We build machine tools and need an AC servo motor for their horizontal feed axes. It replaces no single motor, but must suit the drives, cables and mounting faces that our machines already have.

1. Output: 13 Nm continuous at stall, 42 Nm for short peaks, 3.2 kW at 3000 rpm.
2. Supply: 400 V three-phase servo drives with a 600 V link. They give 12 A continuous and 45 A peak.
3. Feedback: the drives read a 5 V sin/cos encoder with 2048 periods and commutation tracks, and a KTY84 temperature sensor.
4. Motion: smooth at creeping feeds. Rotor inertia at most 0.0035 kg m². No holding brake.
5. Mounting: pilot 130 j6, 3.5 mm high; four 11 mm holes on a 165 mm circle. The M10 bolts go in from the motor's side.
6. Shaft end: plain, 32 k6 by 58 mm, with an M12 centre hole.
7. Shaft load: 1.3 kN across the middle of the shaft end and 0.4 kN along it.
8. Room: 275 mm behind the flange face and 175 mm square. On one side only, connectors may reach 145 mm from the axis. Mass at most 18 kg.
9. Cables: our plugs fit an M40 x 1.5 power socket with six contacts and an M23 signal socket with 17. Both must point sideways, the same way.
10. Surroundings: oil, coolant spray and air up to 40 °C. IP65 with the plugs on. There is no coolant supply or fan power at the mounting place.
11. Service: no greasing. The encoder can be changed with the motor on its machine, where a guard behind the motor opens.
12. Volume and cost: 5,000 a year. This is a middle-priced product, and cost counts after reliability.

The designer's answer:

## What the loads ask

At 3000 rpm, 3.2 kW is 10.2 Nm, so the 13 Nm at stall sizes the copper. The 42 Nm peak sizes every joint in the torque path.

The 1.3 kN acts 29 mm ahead of the flange face. The front bearing's centre is 28.5 mm behind that face, and the rear bearing's is 151 mm further back. The front bearing therefore carries 1300 × (57.5 + 151) / 151 = 1.80 kN, and the rear one 0.50 kN.

## Torque without a fan

| Choice | Taken | Alternative | Why it loses |
|---|---|---|---|
| Machine | Permanent-magnet synchronous | Induction | At 2 Hz slip on four poles, 13 Nm × 6.3 rad/s leaves 82 W in the rotor, even at stall |
| Rotor over magnets | 82 mm, stack 76.5 mm | 60 mm | Equal shear needs a 143 mm stack, so the body grows to about 312 mm |
| | | 100 mm | Inertia rises to about 0.004 kg m² |
| Body | Extruded housing, two shields | Housing and front shield cast as one pot | 1° of draft over 186 mm costs 3.2 mm of radius, to be bored away |
| Core on shaft | Knurl | Key | A keyway on one side unbalances the rotor |

The gap shear is 13 / (2π × 0.041² × 0.0765) = 16 kPa, moderate for a motor without a fan.

Eight poles keep the iron behind the teeth thin, at 200 Hz. The winding has 18 coils of 18 turns in 36 slots. It takes 10.7 A at stall; with 16 turns it would take 12.0 A, all that the drive gives. The induced voltage at 3000 rpm is (13 / 10.7) × 314 / √3 = 220 V, well inside the supply.

Three 0.75 mm wires in parallel give 1.33 mm², so stall means 8.1 A/mm². That is high for still air. Resin fills the winding, and the housing is shrunk directly onto the core to carry the heat out. The hot copper gives off some 260 W at stall; what body and flange can shed in 40 °C air must be worked out.

## Smooth at creeping feeds

With 36 slots and eight poles, cogging repeats every 5°. The rotor has three packs, each turned 3.33° from the next, which puts them at thirds of that period and cancels its lowest harmonics. Skewed stator slots would do the same, but make winding harder.

## Holding the magnets

At 3000 rpm a 13.7 g magnet pulls outward with 0.0137 × 0.0395 × 314² = 53 N. The bond holds it at 0.09 MPa, where epoxy takes several, and a 0.4 mm glass bandage keeps it in place should the bond fail. Between bandage and stator bore, 0.6 mm stays free.

## Fits that survive heat

The core is 0.18 to 0.335 mm larger than its seat. At 160 °C the housing opens by 140 × 23×10⁻⁶ × 140 = 0.45 mm and drops over it. With the housing at 110 °C and the core at 117 °C, at least 0.048 mm of grip remains. That should hold some 680 Nm, an estimate still to be tested.

The tight limit has a price: 0.335 / 140 × 70 GPa = 168 MPa round the housing if it takes all the strain, close to the yield of 6063-T6, which the window's corners will pass.

The rotor sheets sit on a knurl whose crests, at their nominal 38.08 mm, are 0.04 to 0.11 mm over the bores.

## Shaft and bearings

The front bearing passes over the 32 mm shaft end, so its bore is 35 mm. Counting 150 N from the wave spring, its equivalent load is 0.56 × 1.80 + 1.9 × 0.55 = 2.05 kN. A 6207, rated near 26 kN, gives (26 / 2.05)³ = 2,040 million turns, or 11,000 h at full load and speed. The lighter 6007, near 16 kN, gives about 2,600 h.

The 6207 locates the shaft. A 6205 slides at the rear, so heat can lengthen the shaft.

Bending is greatest near the 33 mm circlip groove: 1300 N × 49 mm / 3,528 mm³ = 18 MPa before the notch effect. A notch factor of 4 makes that 72 MPa, of some 250 that C45 bears in rotating bending.

## Bolts in the corners

Each corner of the front shield has an open pocket. Between the 11 mm flange and the heads of the corner screws, 32.5 mm is free. An M10 x 25 hexagon bolt, 31.4 mm overall, goes in straight and is turned with a spanner from the side.

## Keeping coolant out

A radial lip seal on a dry shaft would wear. An axial gamma ring turns with the shaft instead, and its lip presses only 0.25 mm on the hub. O-rings close both spigots and both sockets. Flat gaskets under hood and cover are squeezed from 2 to 1.5 mm until metal meets metal. The twelve screws whose holes lead inside carry bonded seals.

## Pieces and how they are made

| Piece | Material | Process and what it asks |
|---|---|---|
| Housing | Aluminium 6063-T6 | Extruded with eight voids, then bored; registers finished after shrinking |
| Front shield | Aluminium A356 | Sand cast, machined; its 11 mm flange exceeds the 7 mm our pressure dies take |
| Rear shield, cover, hood | Aluminium A380 | Pressure die cast; draft and even walls |
| Power barrel | Brass C360 | Turned and nickel plated |
| Stator and rotor sheets | Electrical steel M400-50A, 0.5 mm | Stamped from one strip, the rotor sheet out of the stator's centre |
| Shaft | Steel C45 | Turned; seats and knurl crests ground between the same centres |
| End plates | Aluminium 6061-T6 | Turned from tube |
| Bandage rings | Stainless steel 304 | Turned from tube |
| Bearing retainer | Steel C45 | Turned and tapped |
| Gaskets | FKM | Die cut, self-adhesive |

Bearings, encoder, magnets, seals, signal elbow and contacts are bought.

## Leads and plugs

Three 1.5 mm² leads rise through a window in the housing into the hood, and lie there in loops so that the hood lifts off. The earth pin is 2.5 mm longer than the rest, so it makes first and breaks last. The encoder harness comes made up with the signal elbow. The temperature sensor has its own plug at the rear.

## Building and servicing it

1. Stack, line, wind and impregnate the stator; shrink the housing on; finish both registers from the stator's bore.
2. Press the rotor core on the shaft; bond and bandage the magnets; magnetise and balance.
3. Clamp the front bearing in its shield. Press the rear bearing onto the shaft, then the front shield with its bearing, and add circlip and gamma ring.
4. Guide the rotor into the stator; fit rear shield, hood, encoder, elbow and cover.

To change the encoder, the cover and the encoder's own cap come off, the plug is pulled, and the clamping ring and central screw are released. The new one must be aligned electrically.

## Check against the brief

| Need | Verdict |
|---|---|
| 13 Nm, 3.2 kW | Current met, 10.7 A of 12; temperature rise to be tested |
| 42 Nm peak | About 41 A of 45 estimated; to be tested |
| Encoder and sensor signals | Met by the bought units |
| Smooth feed | To be tested |
| Inertia 0.0035 kg m² | About 0.0029 estimated; to be tested |
| Flange, M10 bolts, shaft end, no brake | Met: 130 j6 x 3.5, four 11 mm holes on 165 mm, 32 k6 x 58, M12 |
| Shaft loads | Strength met, 72 MPa of some 250 with the notch |
| Room | Met: 246 mm of 275 long, 155 mm of 175 square, 127.5 mm of 145 from axis to hood top |
| 18 kg | Met, 15 to 16 kg |
| Sockets | Met: M40 x 1.5 with six contacts, M23 with 17, both point the same way |
| IP65 | To be tested, with both plugs on |
| Service | Encoder access met with the guard open, as it needs about 50 mm behind the motor; bearings greased for life, but the grease's hours at 110 °C aren't shown yet |
| Cost | Not costed; needed before release |

The weak spots are my own trades, still open:

- The sand-cast shield is slow for 5,000 a year; a foundry must confirm the rate.
- The housing is highly stressed at the tight end of its fit; it needs a closer sheet tolerance or a stronger alloy, and the yielding at the window's corners, which neither may prevent, has to be calculated.
- The front bearing's 11,000 h is short for an axis that always runs at full load; the buyer must state the duty.
- The spigot fit can leave a shield 0.03 mm off the axis; the effect on gap and cogging is to be calculated.
- The gamma ring takes spray, not standing oil; I have to ask the buyer whether any can collect there.

design.py (build123d, millimetres) builds the pieces and their assembly, and ends with product, the parts list, where each made piece names the folder of its shop programs. Its other words: bodies: what moves as one, the first standing still; joins: how the copies of a body hold; joints: a tree, each at 0 in the pose drawn; cables: drawn only; order: each copy with the way it comes from, and how far; show: about six seconds of the product at work; stands: false if it is held, hung or bolted down; mounted: what a wall, door or bench holds; in_place: wound, tied or threaded where it sits; yearly: how many are made in a year; spec: the ratings, loads, sizes and flows of such a product; drives: what moves each axis; tolerances: datums, sizes and fits that matter, by piece. Part 1 of 2:

FILE: design.py
"""Pieces on the motor's axis are built with z along it, rearward, and y up. A name that ends in _AT is
a depth behind the flange face."""
import math
from functools import cache

from build123d import *


# ---- Body
SIDE, CORNER = 155, 18
HALF = SIDE / 2
ACROSS_CORNERS = (SIDE - CORNER) * math.sqrt(2)
FRONT_L, HOUSING_L, REAR_L, LENGTH = 60, 126, 50, 246
REAR_AT = FRONT_L + HOUSING_L
GASKET, GASKET_GAP = 2, 1.5  # self-adhesive flat gaskets, free and squeezed against metal stops
SEALING_T, SEALING_D = 1, {4: 7, 5: 10, 6: 11}  # bonded seals under the screws whose holes lead inside; their steel ring bears the preload
COVER_AT = REAR_AT + REAR_L
COVER_L = LENGTH - COVER_AT
STOCK, SAND_STOCK = 0.5, 2  # on the machined faces of die castings and of the sand casting
PITCH = {2.5: 0.45, 4: 0.7, 5: 0.8, 6: 1, 12: 1.75}
CLEARANCE = {2.5: 2.9, 4: 4.5, 5: 5.5, 6: 6.6}

# ---- Joint between a shield and the housing
TIE_PCD, TIE_SCREW, TIE_L, TIE_THREAD, TIE_DRILL = 170, 6, 20, 16, 20
REGISTER_D, REGISTER_L = 148, 7  # H7, finished from the stator's bore once the housing is shrunk on
SPIGOT_D, SPIGOT_L, SPIGOT_BORE = REGISTER_D, 6, 140  # js7
RING_BORE, RING_CORD = 144.4, 2  # O-ring as stretched in its groove
GROOVE_D, GROOVE_W, GROOVE_FROM = 144.8, 2.65, 1.5
DOWEL_D, DOWEL_L, DOWEL_IN, DOWEL_R, DOWEL_ANGLE = 3, 8, 5, 78, 225  # clocks the shield
DOWEL_GRIP, DOWEL_SLIP, DOWEL_ROOM = 0.02, 3.4, 4

# ---- Front shield: flange FF165 to IEC 60072, pilot 130 j6
FLANGE_T, FLANGE_EDGE = 11, 1
PILOT_D, PILOT_H, PILOT_BAND = 130, 3.5, (-0.011, 0.014)
BOLT_PCD, BOLT_HOLE, BOLT_EDGE = 165, 11, 0.4
RECESS_D, LEDGE_D, LEDGE_AT, FLOOR_AT, FLOOR_T = 120, 113, 7, 8.5, 4.5
HUB_D, HUB_FOOT_D, HUB_AT = 70, 76, 5.5
FLINGER_ROOM_D = 62
HUB_PCD, HUB_SCREW, HUB_SCREW_L, HUB_SEAT_D, HUB_SEAT_AT = 83, 5, 35, 10.5, 11.5
POCKET_END, POCKET_R, POCKET_FLOOR_W, POCKET_ANGLE = 49.5, 67.5, 25, 65
POCKET_LEAN, POCKET_DRAFT, POCKET_BLEND, POCKET_WALL = 5, 1, 3, 4.5
SEAT_D, SEAT_H = 12, 0.4  # milled seat under each corner screw of both shields
SEAL_AT, THROAT_D = 10.5, 48  # the face on which the gamma ring's lip runs, and the bore that the circlip passes
SEAL_LIP_R, SEAL_PRESS, SEAL_SKIRT_GAP = 27, 0.25, 0.7
FRONT_BEARING, FRONT_BEARING_AT = (35, 72, 17), 20  # 6207: bore, outside, width
BALL = 0.3  # a ball's size over the difference of its bearing's diameters
RELIEF_D, RELIEF_AT = 64, 17.5
RETAINER_AT = FRONT_BEARING_AT + FRONT_BEARING[2]
RETAINER_D, RETAINER_BORE, RETAINER_T = 94, 62, 7
RETAINER_PILOT_D, RETAINER_PILOT_L = FRONT_BEARING[1] - 0.1, 2  # enters the bearing's seat, and clamps the outer ring
NEST_D, NEST_END, NEST_BOSS_D, RIB_T = 81, RETAINER_AT + RETAINER_PILOT_L - 0.3, 11, 3
FLOOR_BLEND, ROOT_BLEND = 4, 2  # inside the casting: round its floor, and at the roots of pockets, bosses and ribs

# ---- Housing
SEAM = 0.5  # chamfer round both ends
EXTRUDED_BORE, STOP_D = 137, 138
VOID = [(42, 64.5), (42, 72.5), (57.5, 72.5), (60, 70), (49.5, 59.5)]  # two in each corner
VOID_R = 2
WINDOW_W, WINDOW_L, WINDOW_R, WINDOW_AT = 32, 22, 7, 153  # for the phase leads
EARTH_X, EARTH_AT, EARTH_SCREW_L, LUG_T, LOCK_T = 28, 126, 8, 0.8, 0.5
EARTH_PAD_W, EARTH_PAD_RUN, EARTH_PAD_DEEP = 12.7, 10, 0.3  # milled under the lug, and kept free of paint
TOP_SCREW, TOP_THREAD, TOP_DRILL = 4, 8.5, 10
PLATE_L, PLATE_W, PLATE_T, PLATE_R = 70, 40, 0.25, 3

# ---- Rear shield and cover
REAR_DRAFT, REAR_INNER_DRAFT, REAR_WALL = 0.7, 1.3, 4
RIM_INSET = REAR_L * math.tan(math.radians(REAR_DRAFT))
DISH, REAR_FLOOR = 3.5, 7  # the floor's two faces behind the joint
REAR_BEARING, REAR_BEARING_AT = (25, 52, 15), 172  # 6205
SPRING_AT, SPRING_H = REAR_BEARING_AT + REAR_BEARING[2], 3
REAR_NEST_D, REAR_NEST_AT, PASSAGE_D = 61, 171, 32
REAR_NEST_BORE, REAR_NEST_BAND = REAR_BEARING[1] + 0.02, (-0.01, 0.009)  # G6: the outer ring slides, also when cold
ENCODER_BORE, ENCODER_BOSS_D = 65, 73  # H7, for the expanding ring
NOTCH_W, NOTCH_ANGLE = 12, 315  # the ring's lug turns 7 degrees each way in it, to trim the commutation
RIB_H, RIB_ANGLE, REAR_RIB_T = 18, 22.5, 2.5
COVER_PCD, COVER_SCREW, COVER_SCREW_L, COVER_BOSS_D = 141, 4, 14, 9
COVER_THREAD, COVER_DRILL = 10, 12
COVER_T, COVER_RIM, COVER_DRAFT, COVER_EDGE = 3, 4.5, 1.5, 0.8
NICK_D, NICK_L, NICK_Y = 4, 5, 24
LIP_L, LIP_T, LIP_H, LIP_PLAY = 14, 2, 2.5, 0.4  # four lips locate the cover
COVER_LAND, STOP_PAD_L, STOP_PAD_W = 1.2, 5.6, 8  # the land outside the gasket's rebate shuts on the shield
COVER_GASKET_W, COVER_GASKET_IN = 2, 1.7  # the gasket spreads to 2.7 on the shield's rim
HEAD_SINK_D, HEAD_SINK = 8, 4  # counterbore for an M4 cap screw
GROMMET_HOLE, GROMMET_R, GROMMET_ANGLE = 8, 56, 62  # for the sensor's wires

# ---- Power hood and its M40 x 1.5 socket (size 1.5)
HOOD_AT, HOOD_BASE, HOOD_SCREWS, HOOD_SCREW_L = 138, 84, 73, 12
HOOD_BASE_H, HOOD_AXIS = 10, 25.5
HOOD_R, HOOD_BLEND, HOOD_CORNER, HOOD_EDGE, HOOD_DRAFT = 24.5, 3, 2, 1, 1.2
HOOD_WALL, HOOD_RIM, HOOD_BOSS_R, HOOD_GASKET_W = 3.5, 5, 6.7, 2.8
BARREL_X, NOZZLE_D, BARREL_BORE, BORE_END_X = 44.5, 44, 37, 34
BARREL_D, BARREL_PITCH, BARREL_L, BARREL_TAIL = 40, 1.5, 15, 9.5
BARREL_GRIP, KNURL_L = 0.08, 3.5  # the tail is knurled between collar and O-ring
CATCH_W, CATCH_NOTCH, BARB = 6.35, 1.5, 0.5  # two catches of the insert hook into notches in the tail
COLLAR_D, COLLAR_L, NECK_D, NECK_L = 41.5, 1.5, 37.6, 3
BARREL_MOUTH, BARREL_THROAT, INSERT_X = 33, 30, 0
BARREL_GROOVE_D, BARREL_GROOVE_W, BARREL_GROOVE_X = 34.6, 2, -6
INSERT_L, INSERT_TAIL, CONTACT_R, CONTACT_BACK = 4, 11, 9.5, 15
PHASE_PINS, EARTH_PIN, BRAKE_PINS = {"U": 135, "V": 45, "W": 315}, 225, (90, 270)  # the brake's two are spare
CONTACT_D, SPARE_D, CONTACT_L, EARTH_LEAD = 3.6, 2, 11.5, 2.5  # the earth pin is longer: it makes first and breaks last
LEAF_W, LEAF_T, LEAF_L, LEAF_PRESS = 4, 0.4, 6, 0.2  # a leaf on the earth pin presses on the barrel's bore

# ---- Signal elbow, M23 x 1
ELBOW_X, ELBOW_AT, ELBOW_BASE, ELBOW_BASE_H, ELBOW_SCREWS = -44.5, 217, 25.4, 3, 19.8
ELBOW_W, ELBOW_H, ELBOW_FLUTE, ELBOW_AXIS, ELBOW_REACH, ELBOW_D = 22.5, 32.5, 6, 20.5, 31.5, 23
ELBOW_SEAT, ELBOW_SEAT_W, ELBOW_SEAT_R = HALF - 0.9, 28, 3.5  # milled flat in the drafted wall
ELBOW_HOLE, ELBOW_SCREW, ELBOW_SCREW_L, ELBOW_THREAD, ELBOW_DRILL = 12, 2.5, 8, 5.8, 6.8
ELBOW_PAD_W, ELBOW_PAD_Y, ELBOW_PAD_END = 5.6, 68.5, 45
BUSH_L, BUSH_BORE, BUSH_RIM_D, BUSH_RIM_T = 8, 10.8, 13.6, 0.8  # the harness's two plugs pass through it
SIGNAL_INSERT_D, SIGNAL_INSERT_X, SIGNAL_INSERT_L = 18, 17, 7

# ---- Stator: 36 slots, single layer, 18 coils of 18 turns (3 x 0.75 mm) over five slots, in star
SHEET_T, SHEETS, CORE_AT = 0.5, 153, 78
STACK = SHEETS * SHEET_T
# The housing's H7 seat is shrunk on at 160 C. The sheets are never smaller than drawn, so that it keeps its grip when the motor is hot.
STATOR_D, STATOR_BORE, SHRINK, STATOR_BAND = 140, 84, 0.22, (0, 0.115)
SLOTS, SLOT_MOUTH, SLOT_NECK_R, SLOT_ROOT_R, SLOT_ROOT_W, SLOT_END_R, SLOT_END_W = 36, 2.2, 43, 44, 3.8, 60, 6.2
SLOT_CORNER = 2.5
# A pin under the hood clocks the core by its stacking notch while the hot housing goes on
PIN_D, PIN_L, PIN_IN, PIN_AT, STACKING_ANGLE = 4, 10, 2, 116, 50
LINER_T, CUFF, WEDGE_LAP = 0.25, 2, 3
COIL_PHASES, COIL_SPAN, TOP_SLOT = "UWVWVUVUW", 5, 4
END_TURN, END_GAP, TIER_R, TIER_W, BARRIER_T = 19.5, 5.5, 45, 6, 0.25
RISER_L, RISER_W = 5, 3  # where a coil side rises into its end turns
LEAD_R, LEAD_D, LEAD_GAP, SLEEVE_T, LACES, LACE_T = 67, 2.4, 3.5, 0.4, 18, 0.5
SENSOR_D, SENSOR_L = 3, 12
SENSOR_PLUG, SENSOR_SOCKET, SENSOR_PLUG_IN = (5.5, 4, 10), (7, 6, 10), 5  # two poles; the plug passes the grommet's hole
SENSOR_SOCKET_R, SENSOR_CLIP = 50, 4  # the socket clips onto a rib of the rear shield

# ---- Rotor: three packs with eight magnets each, stepped for a skew of one slot pitch
POLES, SEGMENTS, ROTOR_D, MAGNET_T, POLE_COVER, BOND = 8, 3, 76, 3, 0.8, 0.03
MAGNET_D = ROTOR_D + 2 * MAGNET_T
PACK_SHEETS, PACK_L, SKEW_STEP = SHEETS // SEGMENTS, STACK / SEGMENTS, 360 / SLOTS / SEGMENTS
MAGNET_L, MAGNET_SPAN = PACK_L - 0.5, POLE_COVER * 360 / POLES  # a pack is stacked to its height within half a sheet
POLE_RIB_H, POLE_RIB_PLAY = 0.8, 0.1  # ribs on the sheets' rim set the magnets
BANDAGE_T = 0.4
ROD_PCD, ROD_D, ROD_HOLE, ROD_L, ROD_ANGLE, LIGHT_PCD, LIGHT_HOLE = 56, 5, 5.3, 100, 22.5, 54, 7  # the rods' holes are ISO 273 fine
END_WEB, END_L, END_RIM_D, END_ROOM_D, END_LAND, END_CONE = 5, 9, 78, 70, 1, 3
BAND_D, BAND_L = 83.1, 5
PUTTY_T, PUTTY_SPAN = 3, 15

# ---- Shaft: end 32 k6 x 58 to IEC 60072, centre hole DIN 332-D M12
SHAFT_D, SHAFT_L, K6 = 32, 58, 0.012
FRONT_K6_BAND, REAR_K6_BAND = (-0.01, 0.006), (-0.01, 0.003)  # k6 about the sizes as drawn: the shaft end and the front seats, and the rear seat
CENTRE_D, CENTRE_CONE, CENTRE_BORE, CENTRE_BORE_L, CENTRE_TAP, CENTRE_THREAD, CENTRE_DRILL = 18.1, 4.4, 13, 9.5, 12, 28, 37
CLIP_GROOVE_D, CLIP_GROOVE_W, CLIP_T = 33, 1.6, 1.5  # DIN 471
COLLAR_SHAFT_D, CORE_SEAT_D, CORE_GRIP, SHOULDER_D, TAIL_D, SHAFT_END = 44, 38, 0.08, 31, 22, 195
CORE_SEAT_AT, CORE_SEAT_END = CORE_AT - END_WEB, 161
# Under the sheets the seat has a straight knurl, whose crests bite into their punched bores; the end plates sit on plain lands
CORE_KNURL_AT, CORE_KNURL_END = CORE_AT, CORE_AT + STACK
CORE_BORE_BAND = (-0.03, 0.04)  # the punched bores always lie under the crests
CONE_D, CONE_TAPER, SOCKET_L, SOCKET_CENTRE_D = 9.25, 0.1, 13, 11.5  # encoder socket, 1:10, behind a 60 degree centre
CONE_SCREW, CONE_SCREW_L, CONE_THREAD, CONE_DRILL = 5, 50, 29, 32

# ---- Encoder, with the mounting sizes of an ERN 1387
CONE_L, ENCODER_SEAT = 11.5, 35
ENCODER_AT = SHAFT_END - CONE_L
ENCODER_RING_FROM, ENCODER_RING_L, ENCODER_D, ENCODER_L = 12.5, 15, 56, 55
ENCODER_RING_END = ENCODER_AT + ENCODER_RING_FROM + ENCODER_RING_L
BOARD_Z, BOARD_T, CAP_Z, HEADER_R, PLUG_ANGLE = 36, 1.6, 38, 17, 50
HEADER_W, HEADER_L, HEADER_H, PLUG_WALL, PLUG_H = 4, 14, 4, 1, 7  # two rows of seven pins at 2 mm; the plug is 9.2 across its end

BASE = (Align.CENTER, Align.CENTER, Align.MIN)
HEAD = (Align.CENTER, Align.CENTER, Align.MAX)


def slope(degrees):
    return math.tan(math.radians(degrees))


def polar(radius, degrees):
    return radius * math.cos(math.radians(degrees)), radius * math.sin(math.radians(degrees))


def outline(points, plane=Plane.XY):
    """A closed outline; a third number rounds that corner."""
    with BuildSketch() as flat:
        with BuildLine():
            Polyline([p[:2] for p in points], close=True)
        make_face()
        for x, y, radius in [p for p in points if len(p) > 2]:
            fillet(flat.vertices().sort_by_distance((x, y, 0))[0], radius)
    return plane * flat.sketch


def section(points):
    """Half a section (r, z), to be revolved about z."""
    return outline(points, Plane.XZ)


def ring(bore, outside, z0, z1):
    return section([(bore / 2, z0), (outside / 2, z0), (outside / 2, z1), (bore / 2, z1)])


def octagon_points(inset=0):
    """The body's chamfered square, moved inward by inset."""
    far, near = HALF - inset, HALF - CORNER - inset * slope(22.5)
    return [(far, near), (near, far), (-near, far), (-far, near), (-far, -near), (-near, -far), (near, -far), (far, -near)]


def octagon(z, inset=0, radius=None):
    return outline([(*p, radius) if radius else p for p in octagon_points(inset)], Plane.XY.offset(z))


def tapped_hole(size, thread, drill):
    """A blind tapped hole that runs from the origin toward -z."""
    with BuildPart() as hole:
        Cylinder(size / 2, thread, align=HEAD)
        Cylinder((size - PITCH[size]) / 2, drill, align=HEAD)
    return hole.part


def peg(top_d, height, draft):
    """A drafted boss or core pin that stands on the origin."""
    with BuildPart() as boss:
        Cone(top_d / 2 + height * slope(draft), top_d / 2, height, align=BASE)
    return boss.part


def rib(r0, r1, z0, z1, top=RIB_T):
    """A drafted rib along x."""
    foot = top / 2 + (z1 - z0) * slope(2)
    with BuildPart() as web:
        extrude(outline([(-foot, z0), (foot, z0), (top / 2, z1), (-top / 2, z1)], Plane.YZ.offset(r0)), r1 - r0, dir=(1, 0, 0))
    return web.part


def spigot_path(face, way):
    """The turned spigot and joint face (r, z), from its end outward; it stands toward way (1 or -1) from the face."""
    end, r = face + way * SPIGOT_L, SPIGOT_D / 2
    return [(SPIGOT_BORE / 2 - 1, end), (r - 0.5, end), (r, end - way * 0.5), (r, face), (HALF + 25, face)]


def beyond(path, z):
    """What a cut along path (r, z) takes off, as far as z."""
    return section([*path, (path[-1][0], z), (path[0][0], z)])


# ======== Front shield: built with x through a corner
def pocket_section(grow=0):
    """Across a corner pocket at its rear end: a round floor between two slanted walls."""
    r, reach = POCKET_R - grow, 60
    half = POCKET_FLOOR_W / 2
    x = math.sqrt(r * r - half * half)
    dx, dy = polar(reach, POCKET_ANGLE)
    with BuildSketch() as flat:
        with BuildLine():
            Polyline((x, half), (x + dx, half + dy), (SIDE, half + dy), (SIDE, -half - dy), (x + dx, -half - dy), (x, -half))
            ThreePointArc((x, -half), (r, 0), (x, half))
        make_face()
        if grow:
            fillet(flat.vertices().group_by(Axis.X)[0], POCKET_BLEND + grow)
    return flat.sketch


def leaning(sketch, z0, z1):
    """A pocket's section carried from z0 to z1; it sinks toward the flange."""
    lean = slope(POCKET_LEAN)
    with BuildPart() as prism:
        extrude(Pos((z0 - POCKET_END) * lean, 0, z0) * sketch, (z1 - z0) * math.hypot(1, lean), dir=Vector(lean, 0, 1).normalized())
    return prism.part


def corner_pocket():
    draft, deep = slope(POCKET_DRAFT), POCKET_END + SEAT_H
    ends = [(x, face + way * (x - TIE_PCD / 2) * draft) for x, face, way in ((0, FLANGE_T, -1), (2 * SIDE, FLANGE_T, -1), (2 * SIDE, deep, 1), (0, deep, 1))]
    with BuildPart() as pocket:
        add(leaning(pocket_section(), 0, FRONT_L))
        extrude(section(ends), SIDE, both=True, mode=Mode.INTERSECT)
        for face, blend in ((-1, POCKET_BLEND), (0, POCKET_BLEND - 1)):
            fillet(pocket.faces().sort_by(Axis.Z)[face].edges().filter_by(lambda e: e.center().X < HALF + 10), blend)
        with Locations((TIE_PCD / 2, 0, POCKET_END - SAND_STOCK + SEAT_H)):
            Cylinder(SEAT_D / 2, 2 * SAND_STOCK, align=BASE, mode=Mode.SUBTRACT)
    return pocket.part


@cache
def front_skin():
    """The outside of the front casting between its two faces."""
    with BuildPart() as skin:
        extrude(Rot(0, 0, 45) * octagon(-SAND_STOCK), FRONT_L + 2 * SAND_STOCK, dir=(0, 0, 1))
        chamfer(skin.edges().group_by(Axis.Z)[0], FLANGE_EDGE + SAND_STOCK)
        with PolarLocations(0, 4):
            add(corner_pocket(), mode=Mode.SUBTRACT)
    return skin.part


FRONT_PARTING, CORED_D = FLOOR_AT + FLOOR_T / 2, THROAT_D - 2 * SAND_STOCK


@cache
def front_room():
    """The ribbed room behind the flange."""
    floor, nest, top = FLOOR_AT + FLOOR_T, NEST_END + SAND_STOCK, FRONT_L + SPIGOT_L + SAND_STOCK
    bore, seat, step = SPIGOT_BORE / 2, FRONT_BEARING[1] / 2 - SAND_STOCK, FRONT_BEARING_AT + SAND_STOCK
    with BuildPart() as web:
        add(rib(HUB_PCD / 2, HALF, FLOOR_AT, nest - 10, RIB_T + 1))
        fillet(web.edges().filter_by(Axis.X).group_by(Axis.Z)[-1], RIB_T / 2)
    with BuildPart() as room:
        revolve(section([(NEST_D / 2, nest), (NEST_D / 2 + 0.9, floor, FLOOR_BLEND), (bore - 1.6, floor, FLOOR_BLEND), (bore, top), (0, top), (0, FRONT_PARTING),
                         (CORED_D / 2, FRONT_PARTING, 3), (CORED_D / 2 + 0.4, step), (seat - 0.5, step, 2), (seat, nest)]), Axis.Z)
        with PolarLocations(0, 4):
            add(leaning(pocket_section(POCKET_WALL), FLOOR_AT, POCKET_END + POCKET_WALL), mode=Mode.SUBTRACT)
        fillet(room.edges(Select.NEW), ROOT_BLEND)
        with Locations((0, 0, FLOOR_AT)):
            with PolarLocations(HUB_PCD / 2, 4, 45):
                add(peg(NEST_BOSS_D, nest - FLOOR_AT, 1.5), mode=Mode.SUBTRACT)
        fillet(room.edges(Select.NEW).filter_by(lambda e: e.center().Z < NEST_END), ROOT_BLEND)
        with PolarLocations(0, 4, 45):
            add(web.part, mode=Mode.SUBTRACT)
        fillet(room.edges(Select.NEW), ROOT_BLEND)
    return room.part


def front_casting(outside):
    """Pilot, spigot, recess and room, on the skin (or on its core print, for the pattern)."""
    face, joint, hub = -PILOT_H - SAND_STOCK, FRONT_L + SAND_STOCK, HUB_AT - SAND_STOCK
    pilot, spigot = PILOT_D / 2 + SAND_STOCK, SPIGOT_D / 2 + SAND_STOCK
    with BuildPart() as casting:
        add(outside)
        revolve(section([(0, face), (pilot - 0.3, face), (pilot, -SAND_STOCK, 2), (pilot + 4, -SAND_STOCK), (pilot + 4, 0), (0, 0)]), Axis.Z)
        revolve(section([(0, joint), (spigot, joint), (spigot - 0.4, joint + SPIGOT_L), (0, joint + SPIGOT_L)]), Axis.Z)
        # recess inside the pilot, with its ledge; the hub is cast shut, as the pad of its riser
        revolve(section([(0, face), (RECESS_D / 2, face), (RECESS_D / 2 - 0.6, LEDGE_AT, 0.8), (LEDGE_D / 2, LEDGE_AT), (LEDGE_D / 2 - 0.5, FLOOR_AT), (HUB_FOOT_D / 2, FLOOR_AT),
                         (HUB_D / 2 - SAND_STOCK, hub), (0, hub)]), Axis.Z, mode=Mode.SUBTRACT)
        add(front_room(), mode=Mode.SUBTRACT)
    return casting.part


PILOT_PATH = [(RECESS_D / 2 - 1, -PILOT_H), (PILOT_D / 2 - 0.5, -PILOT_H), (PILOT_D / 2, 0.5 - PILOT_H), (PILOT_D / 2, 0), (HALF + 25, 0)]
SEAL_PATH = [(HUB_D / 2 + 1, HUB_AT), (FLINGER_ROOM_D / 2 + 0.3, HUB_AT), (FLINGER_ROOM_D / 2, HUB_AT + 0.3), (FLINGER_ROOM_D / 2, SEAL_AT), (THROAT_D / 2 + 0.3, SEAL_AT),
             (THROAT_D / 2, SEAL_AT + 0.3), (THROAT_D / 2, RELIEF_AT + 0.5)]
NEST_PATH = [((HUB_PCD + NEST_BOSS_D) / 2 + 1, NEST_END), (FRONT_BEARING[1] / 2 + 0.5, NEST_END), (FRONT_BEARING[1] / 2, NEST_END - 0.5), (FRONT_BEARING[1] / 2, FRONT_BEARING_AT),
             (RELIEF_D / 2, FRONT_BEARING_AT), (RELIEF_D / 2, RELIEF_AT), (CORED_D / 2 - 0.5, RELIEF_AT)]


def make_front_shield():
    with BuildPart() as shield:
        add(front_casting(front_skin()))
        revolve(beyond(PILOT_PATH, -2 * PILOT_H), Axis.Z, mode=Mode.SUBTRACT)
        revolve(beyond([*SEAL_PATH, (0, SEAL_PATH[-1][1])], 0), Axis.Z, mode=Mode.SUBTRACT)
        revolve(beyond(NEST_PATH, POCKET_END), Axis.Z, mode=Mode.SUBTRACT)
        revolve(beyond(spigot_path(FRONT_L, 1), FRONT_L + 2 * SPIGOT_L), Axis.Z, mode=Mode.SUBTRACT)
        revolve(ring(GROOVE_D, SIDE, FRONT_L + GROOVE_FROM, FRONT_L + GROOVE_FROM + GROOVE_W), Axis.Z, mode=Mode.SUBTRACT)
        with Locations((0, 0, POCKET_END)):
            with PolarLocations(TIE_PCD / 2, 4):
                Cylinder(SEAT_D / 2 + 1, SAND_STOCK, align=HEAD, mode=Mode.SUBTRACT)
        with Locations(Plane.YX):
            with PolarLocations(BOLT_PCD / 2, 4):
                CounterSinkHole(BOLT_HOLE / 2, BOLT_HOLE / 2 + BOLT_EDGE, FLANGE_T + 1, 90)
            with PolarLocations(HUB_PCD / 2, 4, 45):
                CounterBoreHole(CLEARANCE[HUB_SCREW] / 2, HUB_SEAT_D / 2, HUB_SEAT_AT, NEST_END + 1)
        with Locations((0, 0, FRONT_L)):
            with PolarLocations(TIE_PCD / 2, 4):
                Hole(CLEARANCE[TIE_SCREW] / 2, FRONT_L - POCKET_END + 1)
            with Locations(polar(DOWEL_R, DOWEL_ANGLE - 45)):
                Hole(DOWEL_SLIP / 2, DOWEL_ROOM)
    return shield.part


# ======== Housing
def void_outlines():
    """The eight voids of the extrusion."""
    pair = [VOID, [(y, x) for x, y in reversed(VOID)]]
    return [[(sx * x, sy * y, VOID_R) for x, y in void] for void in pair for sx in (1, -1) for sy in (1, -1)]


STATOR_STOP = CORE_AT - FRONT_L
FRONT_BORE_PATH = [(REGISTER_D / 2 + 0.5, 0), (REGISTER_D / 2, 1), (REGISTER_D / 2, REGISTER_L), (STOP_D / 2, REGISTER_L), (STOP_D / 2, STATOR_STOP)]
REAR_BORE_PATH = [(REGISTER_D / 2 + 0.5, HOUSING_L), (REGISTER_D / 2, HOUSING_L - 1), (REGISTER_D / 2, HOUSING_L - REGISTER_L), (STATOR_D / 2 + 0.5, HOUSING_L - REGISTER_L),
                  (STATOR_D / 2, HOUSING_L - REGISTER_L - 1), (STATOR_D / 2, STATOR_STOP)]
# (x, z) on the housing's top face: the hood's four screws and the earth screw
TOP_HOLES = [*[(sx * HOOD_SCREWS / 2, HOOD_AT - FRONT_L + sz * HOOD_SCREWS / 2) for sx, sz in ((1, 1), (1, -1), (-1, -1), (-1, 1))], (-EARTH_X, EARTH_AT - FRONT_L)]


def facing_up(x, y, z):
    return Plane((x, y, z), x_dir=(1, 0, 0), z_dir=(0, 1, 0))


def make_housing():
    with BuildPart() as housing:
        extrude(octagon(0), HOUSING_L, dir=(0, 0, 1))
        chamfer(housing.edges().filter_by(Plane.XY), SEAM)
        with BuildSketch():
            for void in void_outlines():
                add(outline(void))
        extrude(amount=HOUSING_L, dir=(0, 0, 1), mode=Mode.SUBTRACT)
        revolve(section([(0, 0), *FRONT_BORE_PATH, *reversed(REAR_BORE_PATH), (0, HOUSING_L)]), Axis.Z, mode=Mode.SUBTRACT)
        for end in (Plane((0, 0, 0), x_dir=(1, 0, 0), z_dir=(0, 0, -1)), Plane.XY.offset(HOUSING_L)):
            with Locations(end):
                with PolarLocations(TIE_PCD / 2, 4, 45):
                    add(tapped_hole(TIE_SCREW, TIE_THREAD, TIE_DRILL), mode=Mode.SUBTRACT)
        with Locations([(*polar(DOWEL_R, DOWEL_ANGLE), z) for z in (0, HOUSING_L)]):
            Cylinder((DOWEL_D - DOWEL_GRIP) / 2, 2 * (DOWEL_IN + 1), mode=Mode.SUBTRACT)
        with BuildSketch(facing_up(0, HALF, WINDOW_AT - FRONT_L)):
            RectangleRounded(WINDOW_W, WINDOW_L, WINDOW_R)
        extrude(amount=-HALF / 2, mode=Mode.SUBTRACT)
        with Locations([facing_up(x, HALF, z) for x, z in TOP_HOLES]):
            add(tapped_hole(TOP_SCREW, TOP_THREAD, TOP_DRILL), mode=Mode.SUBTRACT)
        with BuildSketch(facing_up(EARTH_PAD_RUN / 2 - EARTH_X, HALF, EARTH_AT - FRONT_L)):
            SlotCenterToCenter(EARTH_PAD_RUN, EARTH_PAD_W)
        extrude(amount=-EARTH_PAD_DEEP, mode=Mode.SUBTRACT)
        with Locations(facing_up(0, HALF, PIN_AT - FRONT_L)):
            Hole((PIN_D - DOWEL_GRIP) / 2, PIN_L)
    return housing.part


# ======== Rear shield and cover: z = 0 on the face toward the housing
ENCODER_BOSS_END, SPRING_SEAT, REAR_NEST_FACE = ENCODER_RING_END - REAR_AT, SPRING_AT + SPRING_H - REAR_AT, REAR_NEST_AT - REAR_AT
ELBOW_SPOT = (-ELBOW_X, ELBOW_AT - REAR_AT)


def rear_room():
    """The encoder's room with its boss, ribs and screw bosses."""
    top, wall = REAR_L + STOCK, RIM_INSET + REAR_WALL
    boss = ENCODER_BOSS_END + STOCK
    with BuildPart() as room:
        loft([octagon(REAR_FLOOR, wall + (top - REAR_FLOOR) * slope(REAR_INNER_DRAFT), 3), octagon(top, wall, 3)])
        fillet(room.edges().group_by(Axis.Z)[0], 1)
        revolve(section([(ENCODER_BORE / 2 - 0.9, REAR_FLOOR), (ENCODER_BOSS_D / 2 + 0.7, REAR_FLOOR), (ENCODER_BOSS_D / 2, boss), (ENCODER_BORE / 2 - 0.3, boss)]), Axis.Z, mode=Mode.SUBTRACT)
        with PolarLocations(0, 4, RIB_ANGLE):
            add(rib(ENCODER_BOSS_D / 2 - 1, SIDE, DISH, RIB_H, REAR_RIB_T), mode=Mode.SUBTRACT)
        with PolarLocations(COVER_PCD / 2, 4):
            add(peg(COVER_BOSS_D, top + 1, REAR_DRAFT), mode=Mode.SUBTRACT)
        # two pads take the signal elbow's screws
        for side in (1, -1):
            x, half, foot = ELBOW_SPOT[0] + side * ELBOW_SCREWS / 2, ELBOW_PAD_W / 2, ELBOW_PAD_END * slope(REAR_DRAFT)
            loft([outline([(x - half - d, HALF), (x - half - d, ELBOW_PAD_Y - d, 2), (x + half + d, ELBOW_PAD_Y - d, 2), (x + half + d, HALF)], Plane.XY.offset(z))
                  for z, d in ((0, foot), (ELBOW_PAD_END, 0))], mode=Mode.SUBTRACT)
        # notch for the lug of the encoder's ring
        with Locations(Location((0, 0, boss + 1), (0, 0, NOTCH_ANGLE)) * Rot(180, 0, 0)):
            add(rib(ENCODER_BORE / 2 - 3, ENCODER_BOSS_D / 2 + 3, 0, ENCODER_RING_L - 4, NOTCH_W))
    return room.part


@cache
def rear_casting():
    spigot, end, nest, seat = SPIGOT_D / 2, -SPIGOT_L - STOCK, REAR_NEST_FACE - STOCK, REAR_BEARING[1] / 2
    with BuildPart() as casting:
        loft([octagon(-STOCK), octagon(REAR_L + STOCK, RIM_INSET)])
        revolve(section([(0, end), (spigot + 0.3, end), (spigot + 0.6, -STOCK), (0, -STOCK)]), Axis.Z)
        revolve(section([(0, end), (SPIGOT_BORE / 2, end), (SPIGOT_BORE / 2 - 0.6, DISH, 2), (REAR_NEST_D / 2 + 2.6, DISH), (0, DISH)]), Axis.Z, mode=Mode.SUBTRACT)
        revolve(section([(seat - 0.3, nest), (REAR_NEST_D / 2, nest), (REAR_NEST_D / 2 + 0.7, DISH - 1), (REAR_NEST_D / 2 + 1.7, DISH), (seat - 0.9, DISH)]), Axis.Z)
        add(rear_room(), mode=Mode.SUBTRACT)
        with Locations((0, 0, DISH)):
            add(peg(PASSAGE_D - 1.2, REAR_FLOOR - DISH, 5), mode=Mode.SUBTRACT)
            with Locations(polar(GROMMET_R, GROMMET_ANGLE)):
                add(peg(GROMMET_HOLE, REAR_FLOOR - DISH, 3), mode=Mode.SUBTRACT)
        with Locations((0, 0, -STOCK)):
            with PolarLocations(TIE_PCD / 2, 4, 45):
                add(peg(CLEARANCE[TIE_SCREW] - 1.4, REAR_FLOOR + STOCK, 3.5), mode=Mode.SUBTRACT)
        with Locations(Plane.YX.offset(-REAR_L - STOCK)):
            with PolarLocations(COVER_PCD / 2, 4):
                add(peg(2.5, 6, 3), mode=Mode.SUBTRACT)
    return casting.part


REAR_NEST_PATH = [(REAR_NEST_D / 2 + 1, REAR_NEST_FACE), (REAR_NEST_BORE / 2 + 0.5, REAR_NEST_FACE), (REAR_NEST_BORE / 2, REAR_NEST_FACE + 0.5), (REAR_NEST_BORE / 2, SPRING_SEAT),
                  (PASSAGE_D / 2, SPRING_SEAT), (PASSAGE_D / 2, REAR_FLOOR + 1)]
ENCODER_PATH = [(ENCODER_BOSS_D / 2 + 1, ENCODER_BOSS_END), (ENCODER_BORE / 2 + 0.5, ENCODER_BOSS_END), (ENCODER_BORE / 2, ENCODER_BOSS_END - 0.5), (ENCODER_BORE / 2, REAR_FLOOR + 1.5),
                (ENCODER_BORE / 2 - 1.5, REAR_FLOOR + 1.5)]


def make_rear_shield():
    with BuildPart() as shield:
        add(rear_casting())
        revolve(beyond(spigot_path(0, -1), -2 * SPIGOT_L), Axis.Z, mode=Mode.SUBTRACT)
        revolve(ring(GROOVE_D, SIDE, -GROOVE_FROM - GROOVE_W, -GROOVE_FROM), Axis.Z, mode=Mode.SUBTRACT)
        revolve(beyond([*REAR_NEST_PATH, (0, REAR_FLOOR + 1)], 2 * REAR_NEST_FACE), Axis.Z, mode=Mode.SUBTRACT)
        revolve(beyond(ENCODER_PATH, REAR_L), Axis.Z, mode=Mode.SUBTRACT)
        split(bisect_by=Plane.XY.offset(REAR_L), keep=Keep.BOTTOM)
        with Locations((0, 0, REAR_FLOOR - SEAT_H)):
            with PolarLocations(TIE_PCD / 2, 4, 45):
                Cylinder(SEAT_D / 2, REAR_L, align=BASE, mode=Mode.SUBTRACT)
                Hole(CLEARANCE[TIE_SCREW] / 2, REAR_FLOOR + 1)
        with Locations(polar(DOWEL_R, DOWEL_ANGLE)):
            Cylinder(DOWEL_SLIP / 2, DOWEL_ROOM, align=BASE, mode=Mode.SUBTRACT)
        with Locations((0, 0, REAR_L)):
            with PolarLocations(COVER_PCD / 2, 4):
                add(tapped_hole(COVER_SCREW, COVER_THREAD, COVER_DRILL), mode=Mode.SUBTRACT)
        seat = facing_up(ELBOW_SPOT[0], ELBOW_SEAT, ELBOW_SPOT[1])
        with BuildSketch(seat):
            RectangleRounded(ELBOW_SEAT_W, ELBOW_SEAT_W, ELBOW_SEAT_R)
        extrude(amount=1, mode=Mode.SUBTRACT)
        with Locations(seat):
            CounterBoreHole(ELBOW_HOLE / 2, BUSH_RIM_D / 2, BUSH_RIM_T, ELBOW_SEAT - ELBOW_PAD_Y + 1)
            with GridLocations(ELBOW_SCREWS, ELBOW_SCREWS, 2, 2):
                add(tapped_hole(ELBOW_SCREW, ELBOW_THREAD, ELBOW_DRILL), mode=Mode.SUBTRACT)
    return shield.part


def screw_core(top, sunk, sealed=False):
    """The core pins for an M4 cap screw whose head is flush at height top. They meet at z = 0; under a bonded seal they meet at its seat, which then carries the lip."""
    hole, sink, floor, draft = CLEARANCE[4] / 2, HEAD_SINK_D / 2, top - sunk, slope(4)
    meet = floor if sealed else 0
    shank = [(hole + abs(z - meet) * draft, z) for z in sorted({-GASKET, meet, floor})]
    with BuildPart() as pin:
        revolve(section([(0, -GASKET), *shank, (sink - sunk * draft, floor), (sink, top), (0, top)]), Axis.Z)
    return pin.part


COVER_SINK = HEAD_SINK + SEALING_T


@cache
def make_rear_cover():
    depth, rim, land = COVER_L - COVER_T, RIM_INSET + COVER_RIM, RIM_INSET + COVER_LAND
    lip = ACROSS_CORNERS / 2 - RIM_INSET - REAR_WALL - LIP_PLAY
    with BuildPart() as room:
        loft([octagon(0, rim, 3), octagon(depth, rim + depth * slope(4), 3)])
        fillet(room.edges().group_by(Axis.Z)[-1], 1)
        with Locations(Plane.YX.offset(-COVER_L)):
            with PolarLocations(COVER_PCD / 2, 4):
                add(peg(HEAD_SINK_D + 3, COVER_L, 4), mode=Mode.SUBTRACT)
            with PolarLocations(0, 4, 45):
                add(rib(0, SIDE, 0, COVER_T + 2.5, 2.5), mode=Mode.SUBTRACT)
        # the gasket's rebate
        loft([octagon(0, land, 2), octagon(GASKET_GAP, land + GASKET_GAP * slope(4), 2)])
    with BuildPart() as cover:
        loft([octagon(0, RIM_INSET), octagon(COVER_L, RIM_INSET + COVER_L * slope(COVER_DRAFT))])
        fillet(cover.edges().group_by(Axis.Z)[-1], COVER_EDGE)
        add(room.part, mode=Mode.SUBTRACT)
        with Locations(Pos(HALF - RIM_INSET, NICK_Y, COVER_L) * Rot(180, 0, 0)):
            add(peg(NICK_D, NICK_L, 4), mode=Mode.SUBTRACT)
        with BuildSketch(Plane.XY.offset(-LIP_H)):
            with PolarLocations(lip - LIP_T / 2 - LIP_H * slope(3), 4, 45):
                RectangleRounded(LIP_T, LIP_L, 0.8)
        extrude(amount=LIP_H + depth + 1, taper=-3)
        # a pad at each screw bears on the shield, level with the land
        with BuildSketch(Plane.XY.offset(GASKET_GAP)):
            with PolarLocations((COVER_PCD - STOP_PAD_L) / 2 + 1.5, 4):
                RectangleRounded(STOP_PAD_L, STOP_PAD_W, 1)
        extrude(amount=-GASKET_GAP, taper=4)
        with Locations((0, 0, GASKET_GAP)):
            with PolarLocations(COVER_PCD / 2, 4):
                add(screw_core(COVER_L - GASKET_GAP, COVER_SINK, sealed=True), mode=Mode.SUBTRACT)
    return cover.part


COVER_GASKET_EDGE = [(*p, 1) for p in octagon_points(RIM_INSET + COVER_GASKET_IN)]
COVER_GASKET_WINDOW = [(*p, 3) for p in octagon_points(RIM_INSET + COVER_GASKET_IN + COVER_GASKET_W)]


def make_cover_gasket():
    with BuildPart() as gasket:
        with BuildSketch():
            add(outline(COVER_GASKET_EDGE))
            add(outline(COVER_GASKET_WINDOW), mode=Mode.SUBTRACT)
        extrude(amount=GASKET)
    return gasket.part


# ======== Power hood: z up from its underside, the socket toward +x
def hood_section(radius, shelf, width, blend):
    """A half-round tunnel on a shelf, across x."""
    y, z = polar(radius, HOOD_DRAFT)
    foot = y + (HOOD_AXIS + z - shelf) * slope(HOOD_DRAFT)
    with BuildSketch() as flat:
        with BuildLine():
            Polyline((y, HOOD_AXIS + z), (foot, shelf), (width, shelf), (width, 0), (-width, 0), (-width, shelf), (-foot, shelf), (-y, HOOD_AXIS + z))
            ThreePointArc((-y, HOOD_AXIS + z), (0, HOOD_AXIS + radius), (y, HOOD_AXIS + z))
        make_face()
        fillet([v for v in flat.vertices() if abs(abs(v.X) - foot) < 0.01], blend)
    return Plane.YZ * flat.sketch


def hood_window(inset=0):
    """The opening in the hood's underside, moved inward by inset: it steps in round the four screws."""
    rim, boss = HOOD_BASE / 2 - HOOD_RIM - inset, HOOD_SCREWS / 2 - HOOD_BOSS_R - inset
    corner = [(rim, boss, 1.5 - min(inset, 0) / 2), (boss, boss, 4.5 + min(inset, 0) / 2), (boss, rim, 1.5 - min(inset, 0) / 2)]
    return [(x * c - y * s, x * s + y * c, r) for c, s in ((1, 0), (0, 1), (-1, 0), (0, -1)) for x, y, r in corner]


@cache
def hood_room():
    height = HOOD_AXIS + HOOD_R
    with BuildPart() as room:
        extrude(hood_section(HOOD_R - HOOD_WALL, HOOD_BASE_H - HOOD_WALL, HOOD_BASE, 2), HOOD_BASE, both=True)
        loft([outline(hood_window()), outline(hood_window(height * slope(1.4)), Plane.XY.offset(height))], mode=Mode.INTERSECT)
        # the gasket's rebate: the rim outside it bears on the housing
        rebate = HOOD_GASKET_W + 0.2
        loft([outline(hood_window(-rebate - GASKET_GAP * slope(4))), outline(hood_window(-rebate), Plane.XY.offset(GASKET_GAP))])
    return room.part


def on_barrel_axis(x):
    return Plane((x, 0, HOOD_AXIS), z_dir=(1, 0, 0))


@cache
def hood_skin():
    with BuildPart() as skin:
        with BuildSketch():
            RectangleRounded(HOOD_BASE, HOOD_BASE, HOOD_CORNER + 1)
        extrude(amount=HOOD_AXIS + HOOD_R + 1, taper=HOOD_DRAFT)
        extrude(hood_section(HOOD_R, HOOD_BASE_H, HOOD_BASE, HOOD_BLEND), HOOD_BASE, both=True, mode=Mode.INTERSECT)
        fillet([e for e in skin.edges() if e.bounding_box().min.Z > HOOD_BASE_H - 0.01 and not (e.length > HOOD_BASE - 4 and abs(e.center().Y) < HOOD_R + 2 * HOOD_BLEND and e.bounding_box().size.Y < 0.01)], HOOD_EDGE)
        with Locations(on_barrel_axis(HOOD_BASE / 2 - 2)):
            add(peg(NOZZLE_D - 1, BARREL_X + STOCK + 2 - HOOD_BASE / 2, 6))
        with GridLocations(HOOD_SCREWS, HOOD_SCREWS, 2, 2):
            add(screw_core(HOOD_BASE_H, HEAD_SINK), mode=Mode.SUBTRACT)
    return skin.part


def make_power_hood():
    with BuildPart() as hood:
        add(hood_skin())
        add(hood_room(), mode=Mode.SUBTRACT)
        split(bisect_by=on_barrel_axis(BARREL_X), keep=Keep.BOTTOM)
        with Locations(on_barrel_axis(BARREL_X)):
            CounterSinkHole(BARREL_BORE / 2, BARREL_BORE / 2 + 0.5, BARREL_X - BORE_END_X, 90)
    return hood.part


def make_hood_gasket():
    with BuildPart() as gasket:
        with BuildSketch():
            add(outline(hood_window(-HOOD_GASKET_W)))
            add(outline(hood_window()), mode=Mode.SUBTRACT)
        extrude(amount=GASKET)
    return gasket.part


TAIL_R, THREAD_FROM = (BARREL_BORE + BARREL_GRIP) / 2, COLLAR_L + NECK_L
BARREL_NOSE_PATH = [(BARREL_D / 2 - 1, BARREL_L), (BARREL_D / 2, BARREL_L - 1), (BARREL_D / 2, COLLAR_L), (COLLAR_D / 2, COLLAR_L), (COLLAR_D / 2, 0)]
BARREL_TAIL_PATH = [(TAIL_R - 0.4, -BARREL_TAIL), (TAIL_R, 1 - BARREL_TAIL), (TAIL_R, 0), (COLLAR_D / 2, 0)]
BARREL_BORE_PATH = [(BARREL_MOUTH / 2 + 0.5, BARREL_L), (BARREL_MOUTH / 2, BARREL_L - 0.5), (BARREL_MOUTH / 2, INSERT_X), (BARREL_THROAT / 2, INSERT_X), (BARREL_THROAT / 2, -BARREL_TAIL)]

def make_power_barrel():
    """The socket's shell, threaded M40 x 1.5 for a size 1.5 power plug."""
    with BuildPart() as barrel:
        revolve(section([*BARREL_NOSE_PATH, *reversed(BARREL_TAIL_PATH[:-1]), *reversed(BARREL_BORE_PATH)]), Axis.Z)
        revolve(ring(NECK_D, COLLAR_D, COLLAR_L, THREAD_FROM), Axis.Z, mode=Mode.SUBTRACT)
        revolve(ring(BARREL_GROOVE_D, COLLAR_D, BARREL_GROOVE_X, BARREL_GROOVE_X + BARREL_GROOVE_W), Axis.Z, mode=Mode.SUBTRACT)
        with Locations((0, 0, -BARREL_TAIL)):
            Box(COLLAR_D, CATCH_W, CATCH_NOTCH, align=BASE, mode=Mode.SUBTRACT)
    return barrel.part


def make_power_insert():
    r, hook, arm = BARREL_THROAT / 2 - 0.3, CATCH_NOTCH - BARREL_TAIL - 0.15, CATCH_W - 0.35
    with BuildPart() as barbs:
        revolve(section([(r - 1, hook), (BARREL_THROAT / 2 + BARB, hook), (BARREL_THROAT / 2 + BARB, hook - 0.8), (r, -INSERT_TAIL), (r - 1, -INSERT_TAIL)]), Axis.Z)
        Box(COLLAR_D, arm, INSERT_TAIL, align=HEAD, mode=Mode.INTERSECT)
    with BuildPart() as insert:
        Cylinder(BARREL_MOUTH / 2 - 0.1, INSERT_L, align=BASE)
        chamfer(insert.edges().group_by(Axis.Z)[0], 0.4)
        Cylinder(r, INSERT_TAIL, align=HEAD)
        add(barbs.part)
        # slits set the two catches free
        with BuildSketch():
            with PolarLocations(r - 0.4, 2):
                Rectangle(4, arm + 1.6)
            with PolarLocations(r + 0.2, 2):
                Rectangle(3, arm, mode=Mode.SUBTRACT)
        extrude(amount=-INSERT_TAIL, mode=Mode.SUBTRACT)
        with Locations((BARREL_MOUTH / 2 - 2, 0, INSERT_L)):
            Box(3, 3, 9, align=BASE)  # key for the plug
        with Locations((0, 0, -2)):
            with PolarLocations(r, 1, EARTH_PIN):
                Box(3.4, LEAF_W + 0.4, INSERT_TAIL, align=HEAD, mode=Mode.SUBTRACT)  # channel for the earth spring
        for angles, d in (([*PHASE_PINS.values(), EARTH_PIN], CONTACT_D), (BRAKE_PINS, SPARE_D)):
            with Locations([polar(CONTACT_R, a) for a in angles]):
                Hole(d / 2)
    return insert.part


def make_contact(d, back, length):
    """A turned pin with a round nose; its crimp barrel ends at z = -back."""
    with BuildPart() as contact:
        revolve(section([(0, 3 - back), (0.3 * d, 3 - back), (0.3 * d, -back), (d / 2 + 0.01, -back), (d / 2 + 0.01, length, 0.4 * d), (0, length)]), Axis.Z)
    return contact.part


def make_earth_spring():
    """Its eye grips the earth pin behind the insert; x points outward from the pin."""
    wall = BARREL_THROAT / 2 - CONTACT_R
    knee, crest = wall - 1, math.sqrt((BARREL_THROAT / 2) ** 2 - (LEAF_W / 2) ** 2) - CONTACT_R + LEAF_PRESS
    face = [(knee, -LEAF_T), (crest, LEAF_L), (knee, LEAF_L + 2)]
    with BuildPart() as spring:
        Cylinder(CONTACT_D / 2 + 1.2, LEAF_T, align=HEAD)
        Box(knee, LEAF_W, LEAF_T, align=(Align.MIN, Align.CENTER, Align.MAX))
        extrude(section([*face, *[(x - LEAF_T, z) for x, z in reversed(face)]]), LEAF_W / 2, both=True)
        Hole(CONTACT_D / 2 - 0.01, LEAF_T)
    return spring.part


def make_earth_lug():
    with BuildPart() as lug:
        Cylinder(4, LUG_T, align=BASE)
        Box(9, 4, LUG_T, align=(Align.MIN, Align.CENTER, Align.MIN))
        with Locations(Plane((7, 0, 2.1), z_dir=(1, 0, 0))):
            Cylinder(2, 6, align=BASE)
            Cylinder(1.1, 6, align=BASE, mode=Mode.SUBTRACT)
        Hole(2.15)
    return lug.part


# ======== Signal elbow: z up from its underside, the socket toward +x
SIGNAL_PINS = [*[polar(6.5, 30 * k + 15) for k in range(11)], *[polar(3.2, 72 * k) for k in range(5)], (0, 0)]


def make_signal_elbow():
    r, bore = ELBOW_D / 2, SIGNAL_INSERT_D / 2
    crests = [p for k in range(7) for p in ((r - 0.5, ELBOW_REACH - 7.5 + k), (r, ELBOW_REACH - 7 + k))]
    with BuildPart() as barrel:
        revolve(section([(0, 0), (r - 1.3, 0), (r - 1.3, 13), (r + 0.2, 13.5), (r + 0.2, 16), (r - 1, 16.5), (r - 1, 18.5), (r - 0.2, 19), (r - 0.2, 20.5), (r - 1, 21), (r - 1, 23.5),
                         *crests, (r - 0.8, ELBOW_REACH), (0, ELBOW_REACH)]), Axis.Z)
    along = Plane((0, 0, ELBOW_AXIS), z_dir=(1, 0, 0))
    with BuildPart() as elbow:
        with BuildSketch():
            Rectangle(ELBOW_W, ELBOW_W)
            with GridLocations(ELBOW_W + 3, ELBOW_W + 3, 2, 2):
                Circle(ELBOW_FLUTE + 1.3, mode=Mode.SUBTRACT)
        extrude(amount=ELBOW_H)
        chamfer(elbow.edges().group_by(Axis.Z)[-1], 0.8)
        with Locations(along):
            add(barrel.part)
        with GridLocations(ELBOW_SCREWS, ELBOW_SCREWS, 2, 2):
            Cylinder(2.7, ELBOW_H, align=BASE, mode=Mode.SUBTRACT)
        with BuildSketch():
            RectangleRounded(ELBOW_BASE, ELBOW_BASE, 2.5)
        extrude(amount=ELBOW_BASE_H)
        with GridLocations(ELBOW_SCREWS, ELBOW_SCREWS, 2, 2):
            Hole(CLEARANCE[ELBOW_SCREW] / 2, ELBOW_BASE_H)
        Cylinder(ELBOW_HOLE / 2 + 0.2, ELBOW_AXIS + 7, align=BASE, mode=Mode.SUBTRACT)
        revolve(ring(14.5, 18.5, 0, 1.15), Axis.Z, mode=Mode.SUBTRACT)
        with Locations(along):
            Cylinder(ELBOW_HOLE / 2, ELBOW_REACH, align=BASE, mode=Mode.SUBTRACT)
            with Locations((0, 0, 14)):
                Cylinder(bore - 1, ELBOW_REACH, align=BASE, mode=Mode.SUBTRACT)
            with Locations((0, 0, SIGNAL_INSERT_X)):
                Cylinder(bore, ELBOW_REACH, align=BASE, mode=Mode.SUBTRACT)
    return elbow.part


def make_signal_insert():
    with BuildPart() as insert:
        Cylinder(SIGNAL_INSERT_D / 2 + 0.02, SIGNAL_INSERT_L, align=BASE)
        with Locations((*polar(7.8, -15), SIGNAL_INSERT_L)):
            Box(1.6, 1.6, 6, rotation=(0, 0, -15), align=BASE)  # key for the plug
        with Locations(SIGNAL_PINS):
            Hole(0.5)
    return insert.part


# ======== Stator: z = 0 on the core's front face
def slot_points(inset=0):
    """The body of a slot along x, from its root round its end."""
    root, end, far = SLOT_ROOT_W / 2 - inset, SLOT_END_W / 2 - inset, SLOT_END_R - inset
    return [(SLOT_ROOT_R, root), (far, end, SLOT_CORNER - inset), (far, -end, SLOT_CORNER - inset), (SLOT_ROOT_R, -root)]


SLOT = [(STATOR_BORE / 2 - 1, SLOT_MOUTH / 2), (SLOT_NECK_R, SLOT_MOUTH / 2), *slot_points(), (SLOT_NECK_R, -SLOT_MOUTH / 2), (STATOR_BORE / 2 - 1, -SLOT_MOUTH / 2)]

STACKING_NOTCH = [(STATOR_D / 2 + x, side * (PIN_D / 2 + 0.05), 0.3) for x, side in ((2, 1), (-PIN_IN - 0.4, 1), (-PIN_IN - 0.4, -1), (2, -1))]


def make_stator_sheet():
    with BuildPart() as sheet:
        with BuildSketch():
            Circle((STATOR_D + SHRINK) / 2)
            Circle(STATOR_BORE / 2, mode=Mode.SUBTRACT)
            with PolarLocations(0, SLOTS):
                add(outline(SLOT), mode=Mode.SUBTRACT)
            with PolarLocations(0, 1, STACKING_ANGLE):
                add(outline(STACKING_NOTCH), mode=Mode.SUBTRACT)
        extrude(amount=SHEET_T)
    return sheet.part


def make_slot_liner():
    with BuildPart() as liner:
        extrude(outline([*slot_points(), *reversed(slot_points(LINER_T))], Plane.XY.offset(-CUFF)), STACK + 2 * CUFF, dir=(0, 0, 1))
    return liner.part


def wedge_leg():
    """One leg of the wedge, which lies inside the liner: its root and tip on the liner, then its tip and root on the coil."""
    (r0, y0), (r1, y1, _) = slot_points(LINER_T)[:2]
    r, y = r0 + WEDGE_LAP, y0 + WEDGE_LAP * (y1 - y0) / (r1 - r0)
    return [(r0, y0), (r, y), (r, y - LINER_T), (r0, y0 - LINER_T)]


def both_sides(points):
    return [*points, *[(x, -y, *rest) for x, y, *rest in reversed(points)]]


def make_slot_wedge():
    """A cap that closes the slot, and laps both edges of the liner."""
    side = [(SLOT_NECK_R, SLOT_MOUTH / 2), (SLOT_ROOT_R, SLOT_ROOT_W / 2), *wedge_leg()]
    with BuildPart() as wedge:
        extrude(outline(both_sides(side), Plane.XY.offset(-CUFF)), STACK + 2 * CUFF, dir=(0, 0, 1))
    return wedge.part


def slot_angle(slot):
    return 90 + (slot - TOP_SLOT) * 360 / SLOTS


def phase_slots(phase):
    return [(2 * k + step) % SLOTS for k in range(SLOTS // 2) if COIL_PHASES[k % len(COIL_PHASES)] == phase for step in (0, COIL_SPAN)]


def tier(phase):
    """Inner and outer radius of a phase's end turns."""
    inner = TIER_R + "UVW".index(phase) * (TIER_W + 2 * BARRIER_T)
    return inner, inner + TIER_W


LEAD_SLOT = {"U": TOP_SLOT + 1, "V": TOP_SLOT, "W": TOP_SLOT - 1}
MIRROR_SLOT = {"U": 7.5, "V": 10.5, "W": 13.5}  # each phase's slots lie alike on both sides of this one
LEAD_Z = STACK + LEAD_GAP


def make_phase(phase):
    """Six coils: twelve sides in the slots, and their end turns formed into one tier at each end."""
    r0, r1 = tier(phase)
    with BuildPart() as side:
        extrude(outline(both_sides([*wedge_leg()[:0:-1], slot_points(LINER_T)[1]]), Plane.XY.offset(1 - END_GAP)), STACK + 2 * END_GAP - 2, dir=(0, 0, 1))
        with Locations([((r0 + r1) / 2, 0, z) for z in (-END_GAP + 1, STACK + END_GAP - 1)]):
            Box(RISER_L, RISER_W, 4)
    with BuildPart() as winding:
        for face, way in ((0, -1), (STACK, 1)):
            near, far = face + way * END_GAP, face + way * END_TURN
            revolve(section([(r0, near), (r1, near), (r1, far, 2.5), (r0, far, 2.5)]), Axis.Z)
        with Locations([Rot(0, 0, slot_angle(slot)) for slot in phase_slots(phase)]):
            add(side.part)
        with Locations(Rot(0, 0, slot_angle(LEAD_SLOT[phase])) * Pos(SLOT_END_R - 3, 0, LEAD_Z) * Rot(0, 90, 0)):
            Cylinder(LEAD_D / 2, LEAD_R - SLOT_END_R + 3, align=BASE)  # the tail to which the lead is welded
    return winding.part


def make_phase_barrier(phase):
    """Film folded round one tier, down both sides and under it; it is slit only where that phase's own coils rise."""
    r0, r1 = tier(phase)
    with BuildPart() as barrier:
        revolve(ring(2 * (r0 - BARRIER_T), 2 * (r1 + BARRIER_T), END_GAP - BARRIER_T, END_TURN), Axis.Z)
        revolve(ring(2 * r0, 2 * r1, END_GAP, END_TURN), Axis.Z, mode=Mode.SUBTRACT)
        with Locations([Rot(0, 0, slot_angle(slot)) * Pos((r0 + r1) / 2, 0, END_GAP) for slot in phase_slots(phase)]):
            Box(RISER_L + 0.2, RISER_W + 0.2, 1, mode=Mode.SUBTRACT)
    return barrier.part


def make_lead_sleeve():
    with BuildPart() as sleeve:
        revolve(ring(LEAD_D, LEAD_D + 2 * SLEEVE_T, 0, LEAD_R - SLOT_END_R), Axis.Z)
    return sleeve.part


def make_lacing():
    """Polyester tape, laced round the end turns over every second tooth."""
    r0, r1, foot = tier("U")[0] - BARRIER_T, tier("W")[1] + BARRIER_T, END_GAP - BARRIER_T
    loop = lambda t: [(r0 - t, foot - t), (r1 + t, foot - t), (r1 + t, END_TURN + t), (r0 - t, END_TURN + t)]
    with BuildPart() as stitch:
        extrude(section([(*p, LACE_T) for p in loop(LACE_T)]), 1, both=True)
        extrude(section(loop(0)), 1, both=True, mode=Mode.SUBTRACT)
    with BuildPart() as lacing:
        revolve(ring(r0 + r1 - 2, r0 + r1 + 2, END_TURN, END_TURN + LACE_T), Axis.Z)
        with PolarLocations(0, LACES, 180 / SLOTS):
            add(stitch.part)
    return lacing.part


def make_sensor():
    with BuildPart() as sensor:
        Box(SENSOR_D, SENSOR_L, SENSOR_D - 1, align=BASE)
        fillet(sensor.edges().filter_by(Axis.Y), 0.6)
    return sensor.part


def make_sensor_plug(grip=0):
    """Made thinner by grip, it is the room in its socket."""
    length, width, height = SENSOR_PLUG
    with BuildPart() as plug:
        Box(length, width - grip, height, align=BASE)
        chamfer(plug.edges().filter_by(Axis.Z).group_by(Axis.Y)[-1], 1)  # two clipped corners key it
    return plug.part


def make_sensor_socket():
    """z = 0 on the top of the rib that its clip grips."""
    length, width, height = SENSOR_SOCKET
    with BuildPart() as socket:
        with Locations((0, 0, -SENSOR_CLIP)):
            Box(length, width, height + SENSOR_CLIP, align=BASE)
        add(rib(-length, length, -SENSOR_CLIP, 0, REAR_RIB_T - 0.04), mode=Mode.SUBTRACT)
        with Locations((0, 0, height - SENSOR_PLUG_IN)):
            add(make_sensor_plug(0.06), mode=Mode.SUBTRACT)
    return socket.part


def make_grommet():
    wall, neck = REAR_FLOOR - DISH, GROMMET_HOLE / 2
    with BuildPart() as grommet:
        revolve(section([(1.25, -1.5), (neck + 1.2, -1.5, 0.6), (neck + 1.2, 0), (neck, 0), (neck, wall), (neck + 0.8, wall), (neck - 0.5, wall + 2), (1.25, wall + 2)]), Axis.Z)
    return grommet.part


def make_harness_bush():
    """It lines the hole under the signal elbow, which traps its rim; z = 0 on the elbow's seat."""
    r = ELBOW_HOLE / 2 + 0.05
    with BuildPart() as bush:
        revolve(section([(BUSH_BORE / 2, 0), (BUSH_RIM_D / 2 - 0.1, 0), (BUSH_RIM_D / 2 - 0.1, -BUSH_RIM_T), (r, -BUSH_RIM_T), (r, 0.5 - BUSH_L), (r - 0.2, -BUSH_L), (BUSH_BORE / 2, -BUSH_L, 0.3)]), Axis.Z)
    return bush.part


# ======== Rotor
FRONT_SEAT_R, CORE_SEAT_R, REAR_SEAT_R = (FRONT_BEARING[0] + K6) / 2, (CORE_SEAT_D + CORE_GRIP) / 2, (REAR_BEARING[0] + K6) / 2
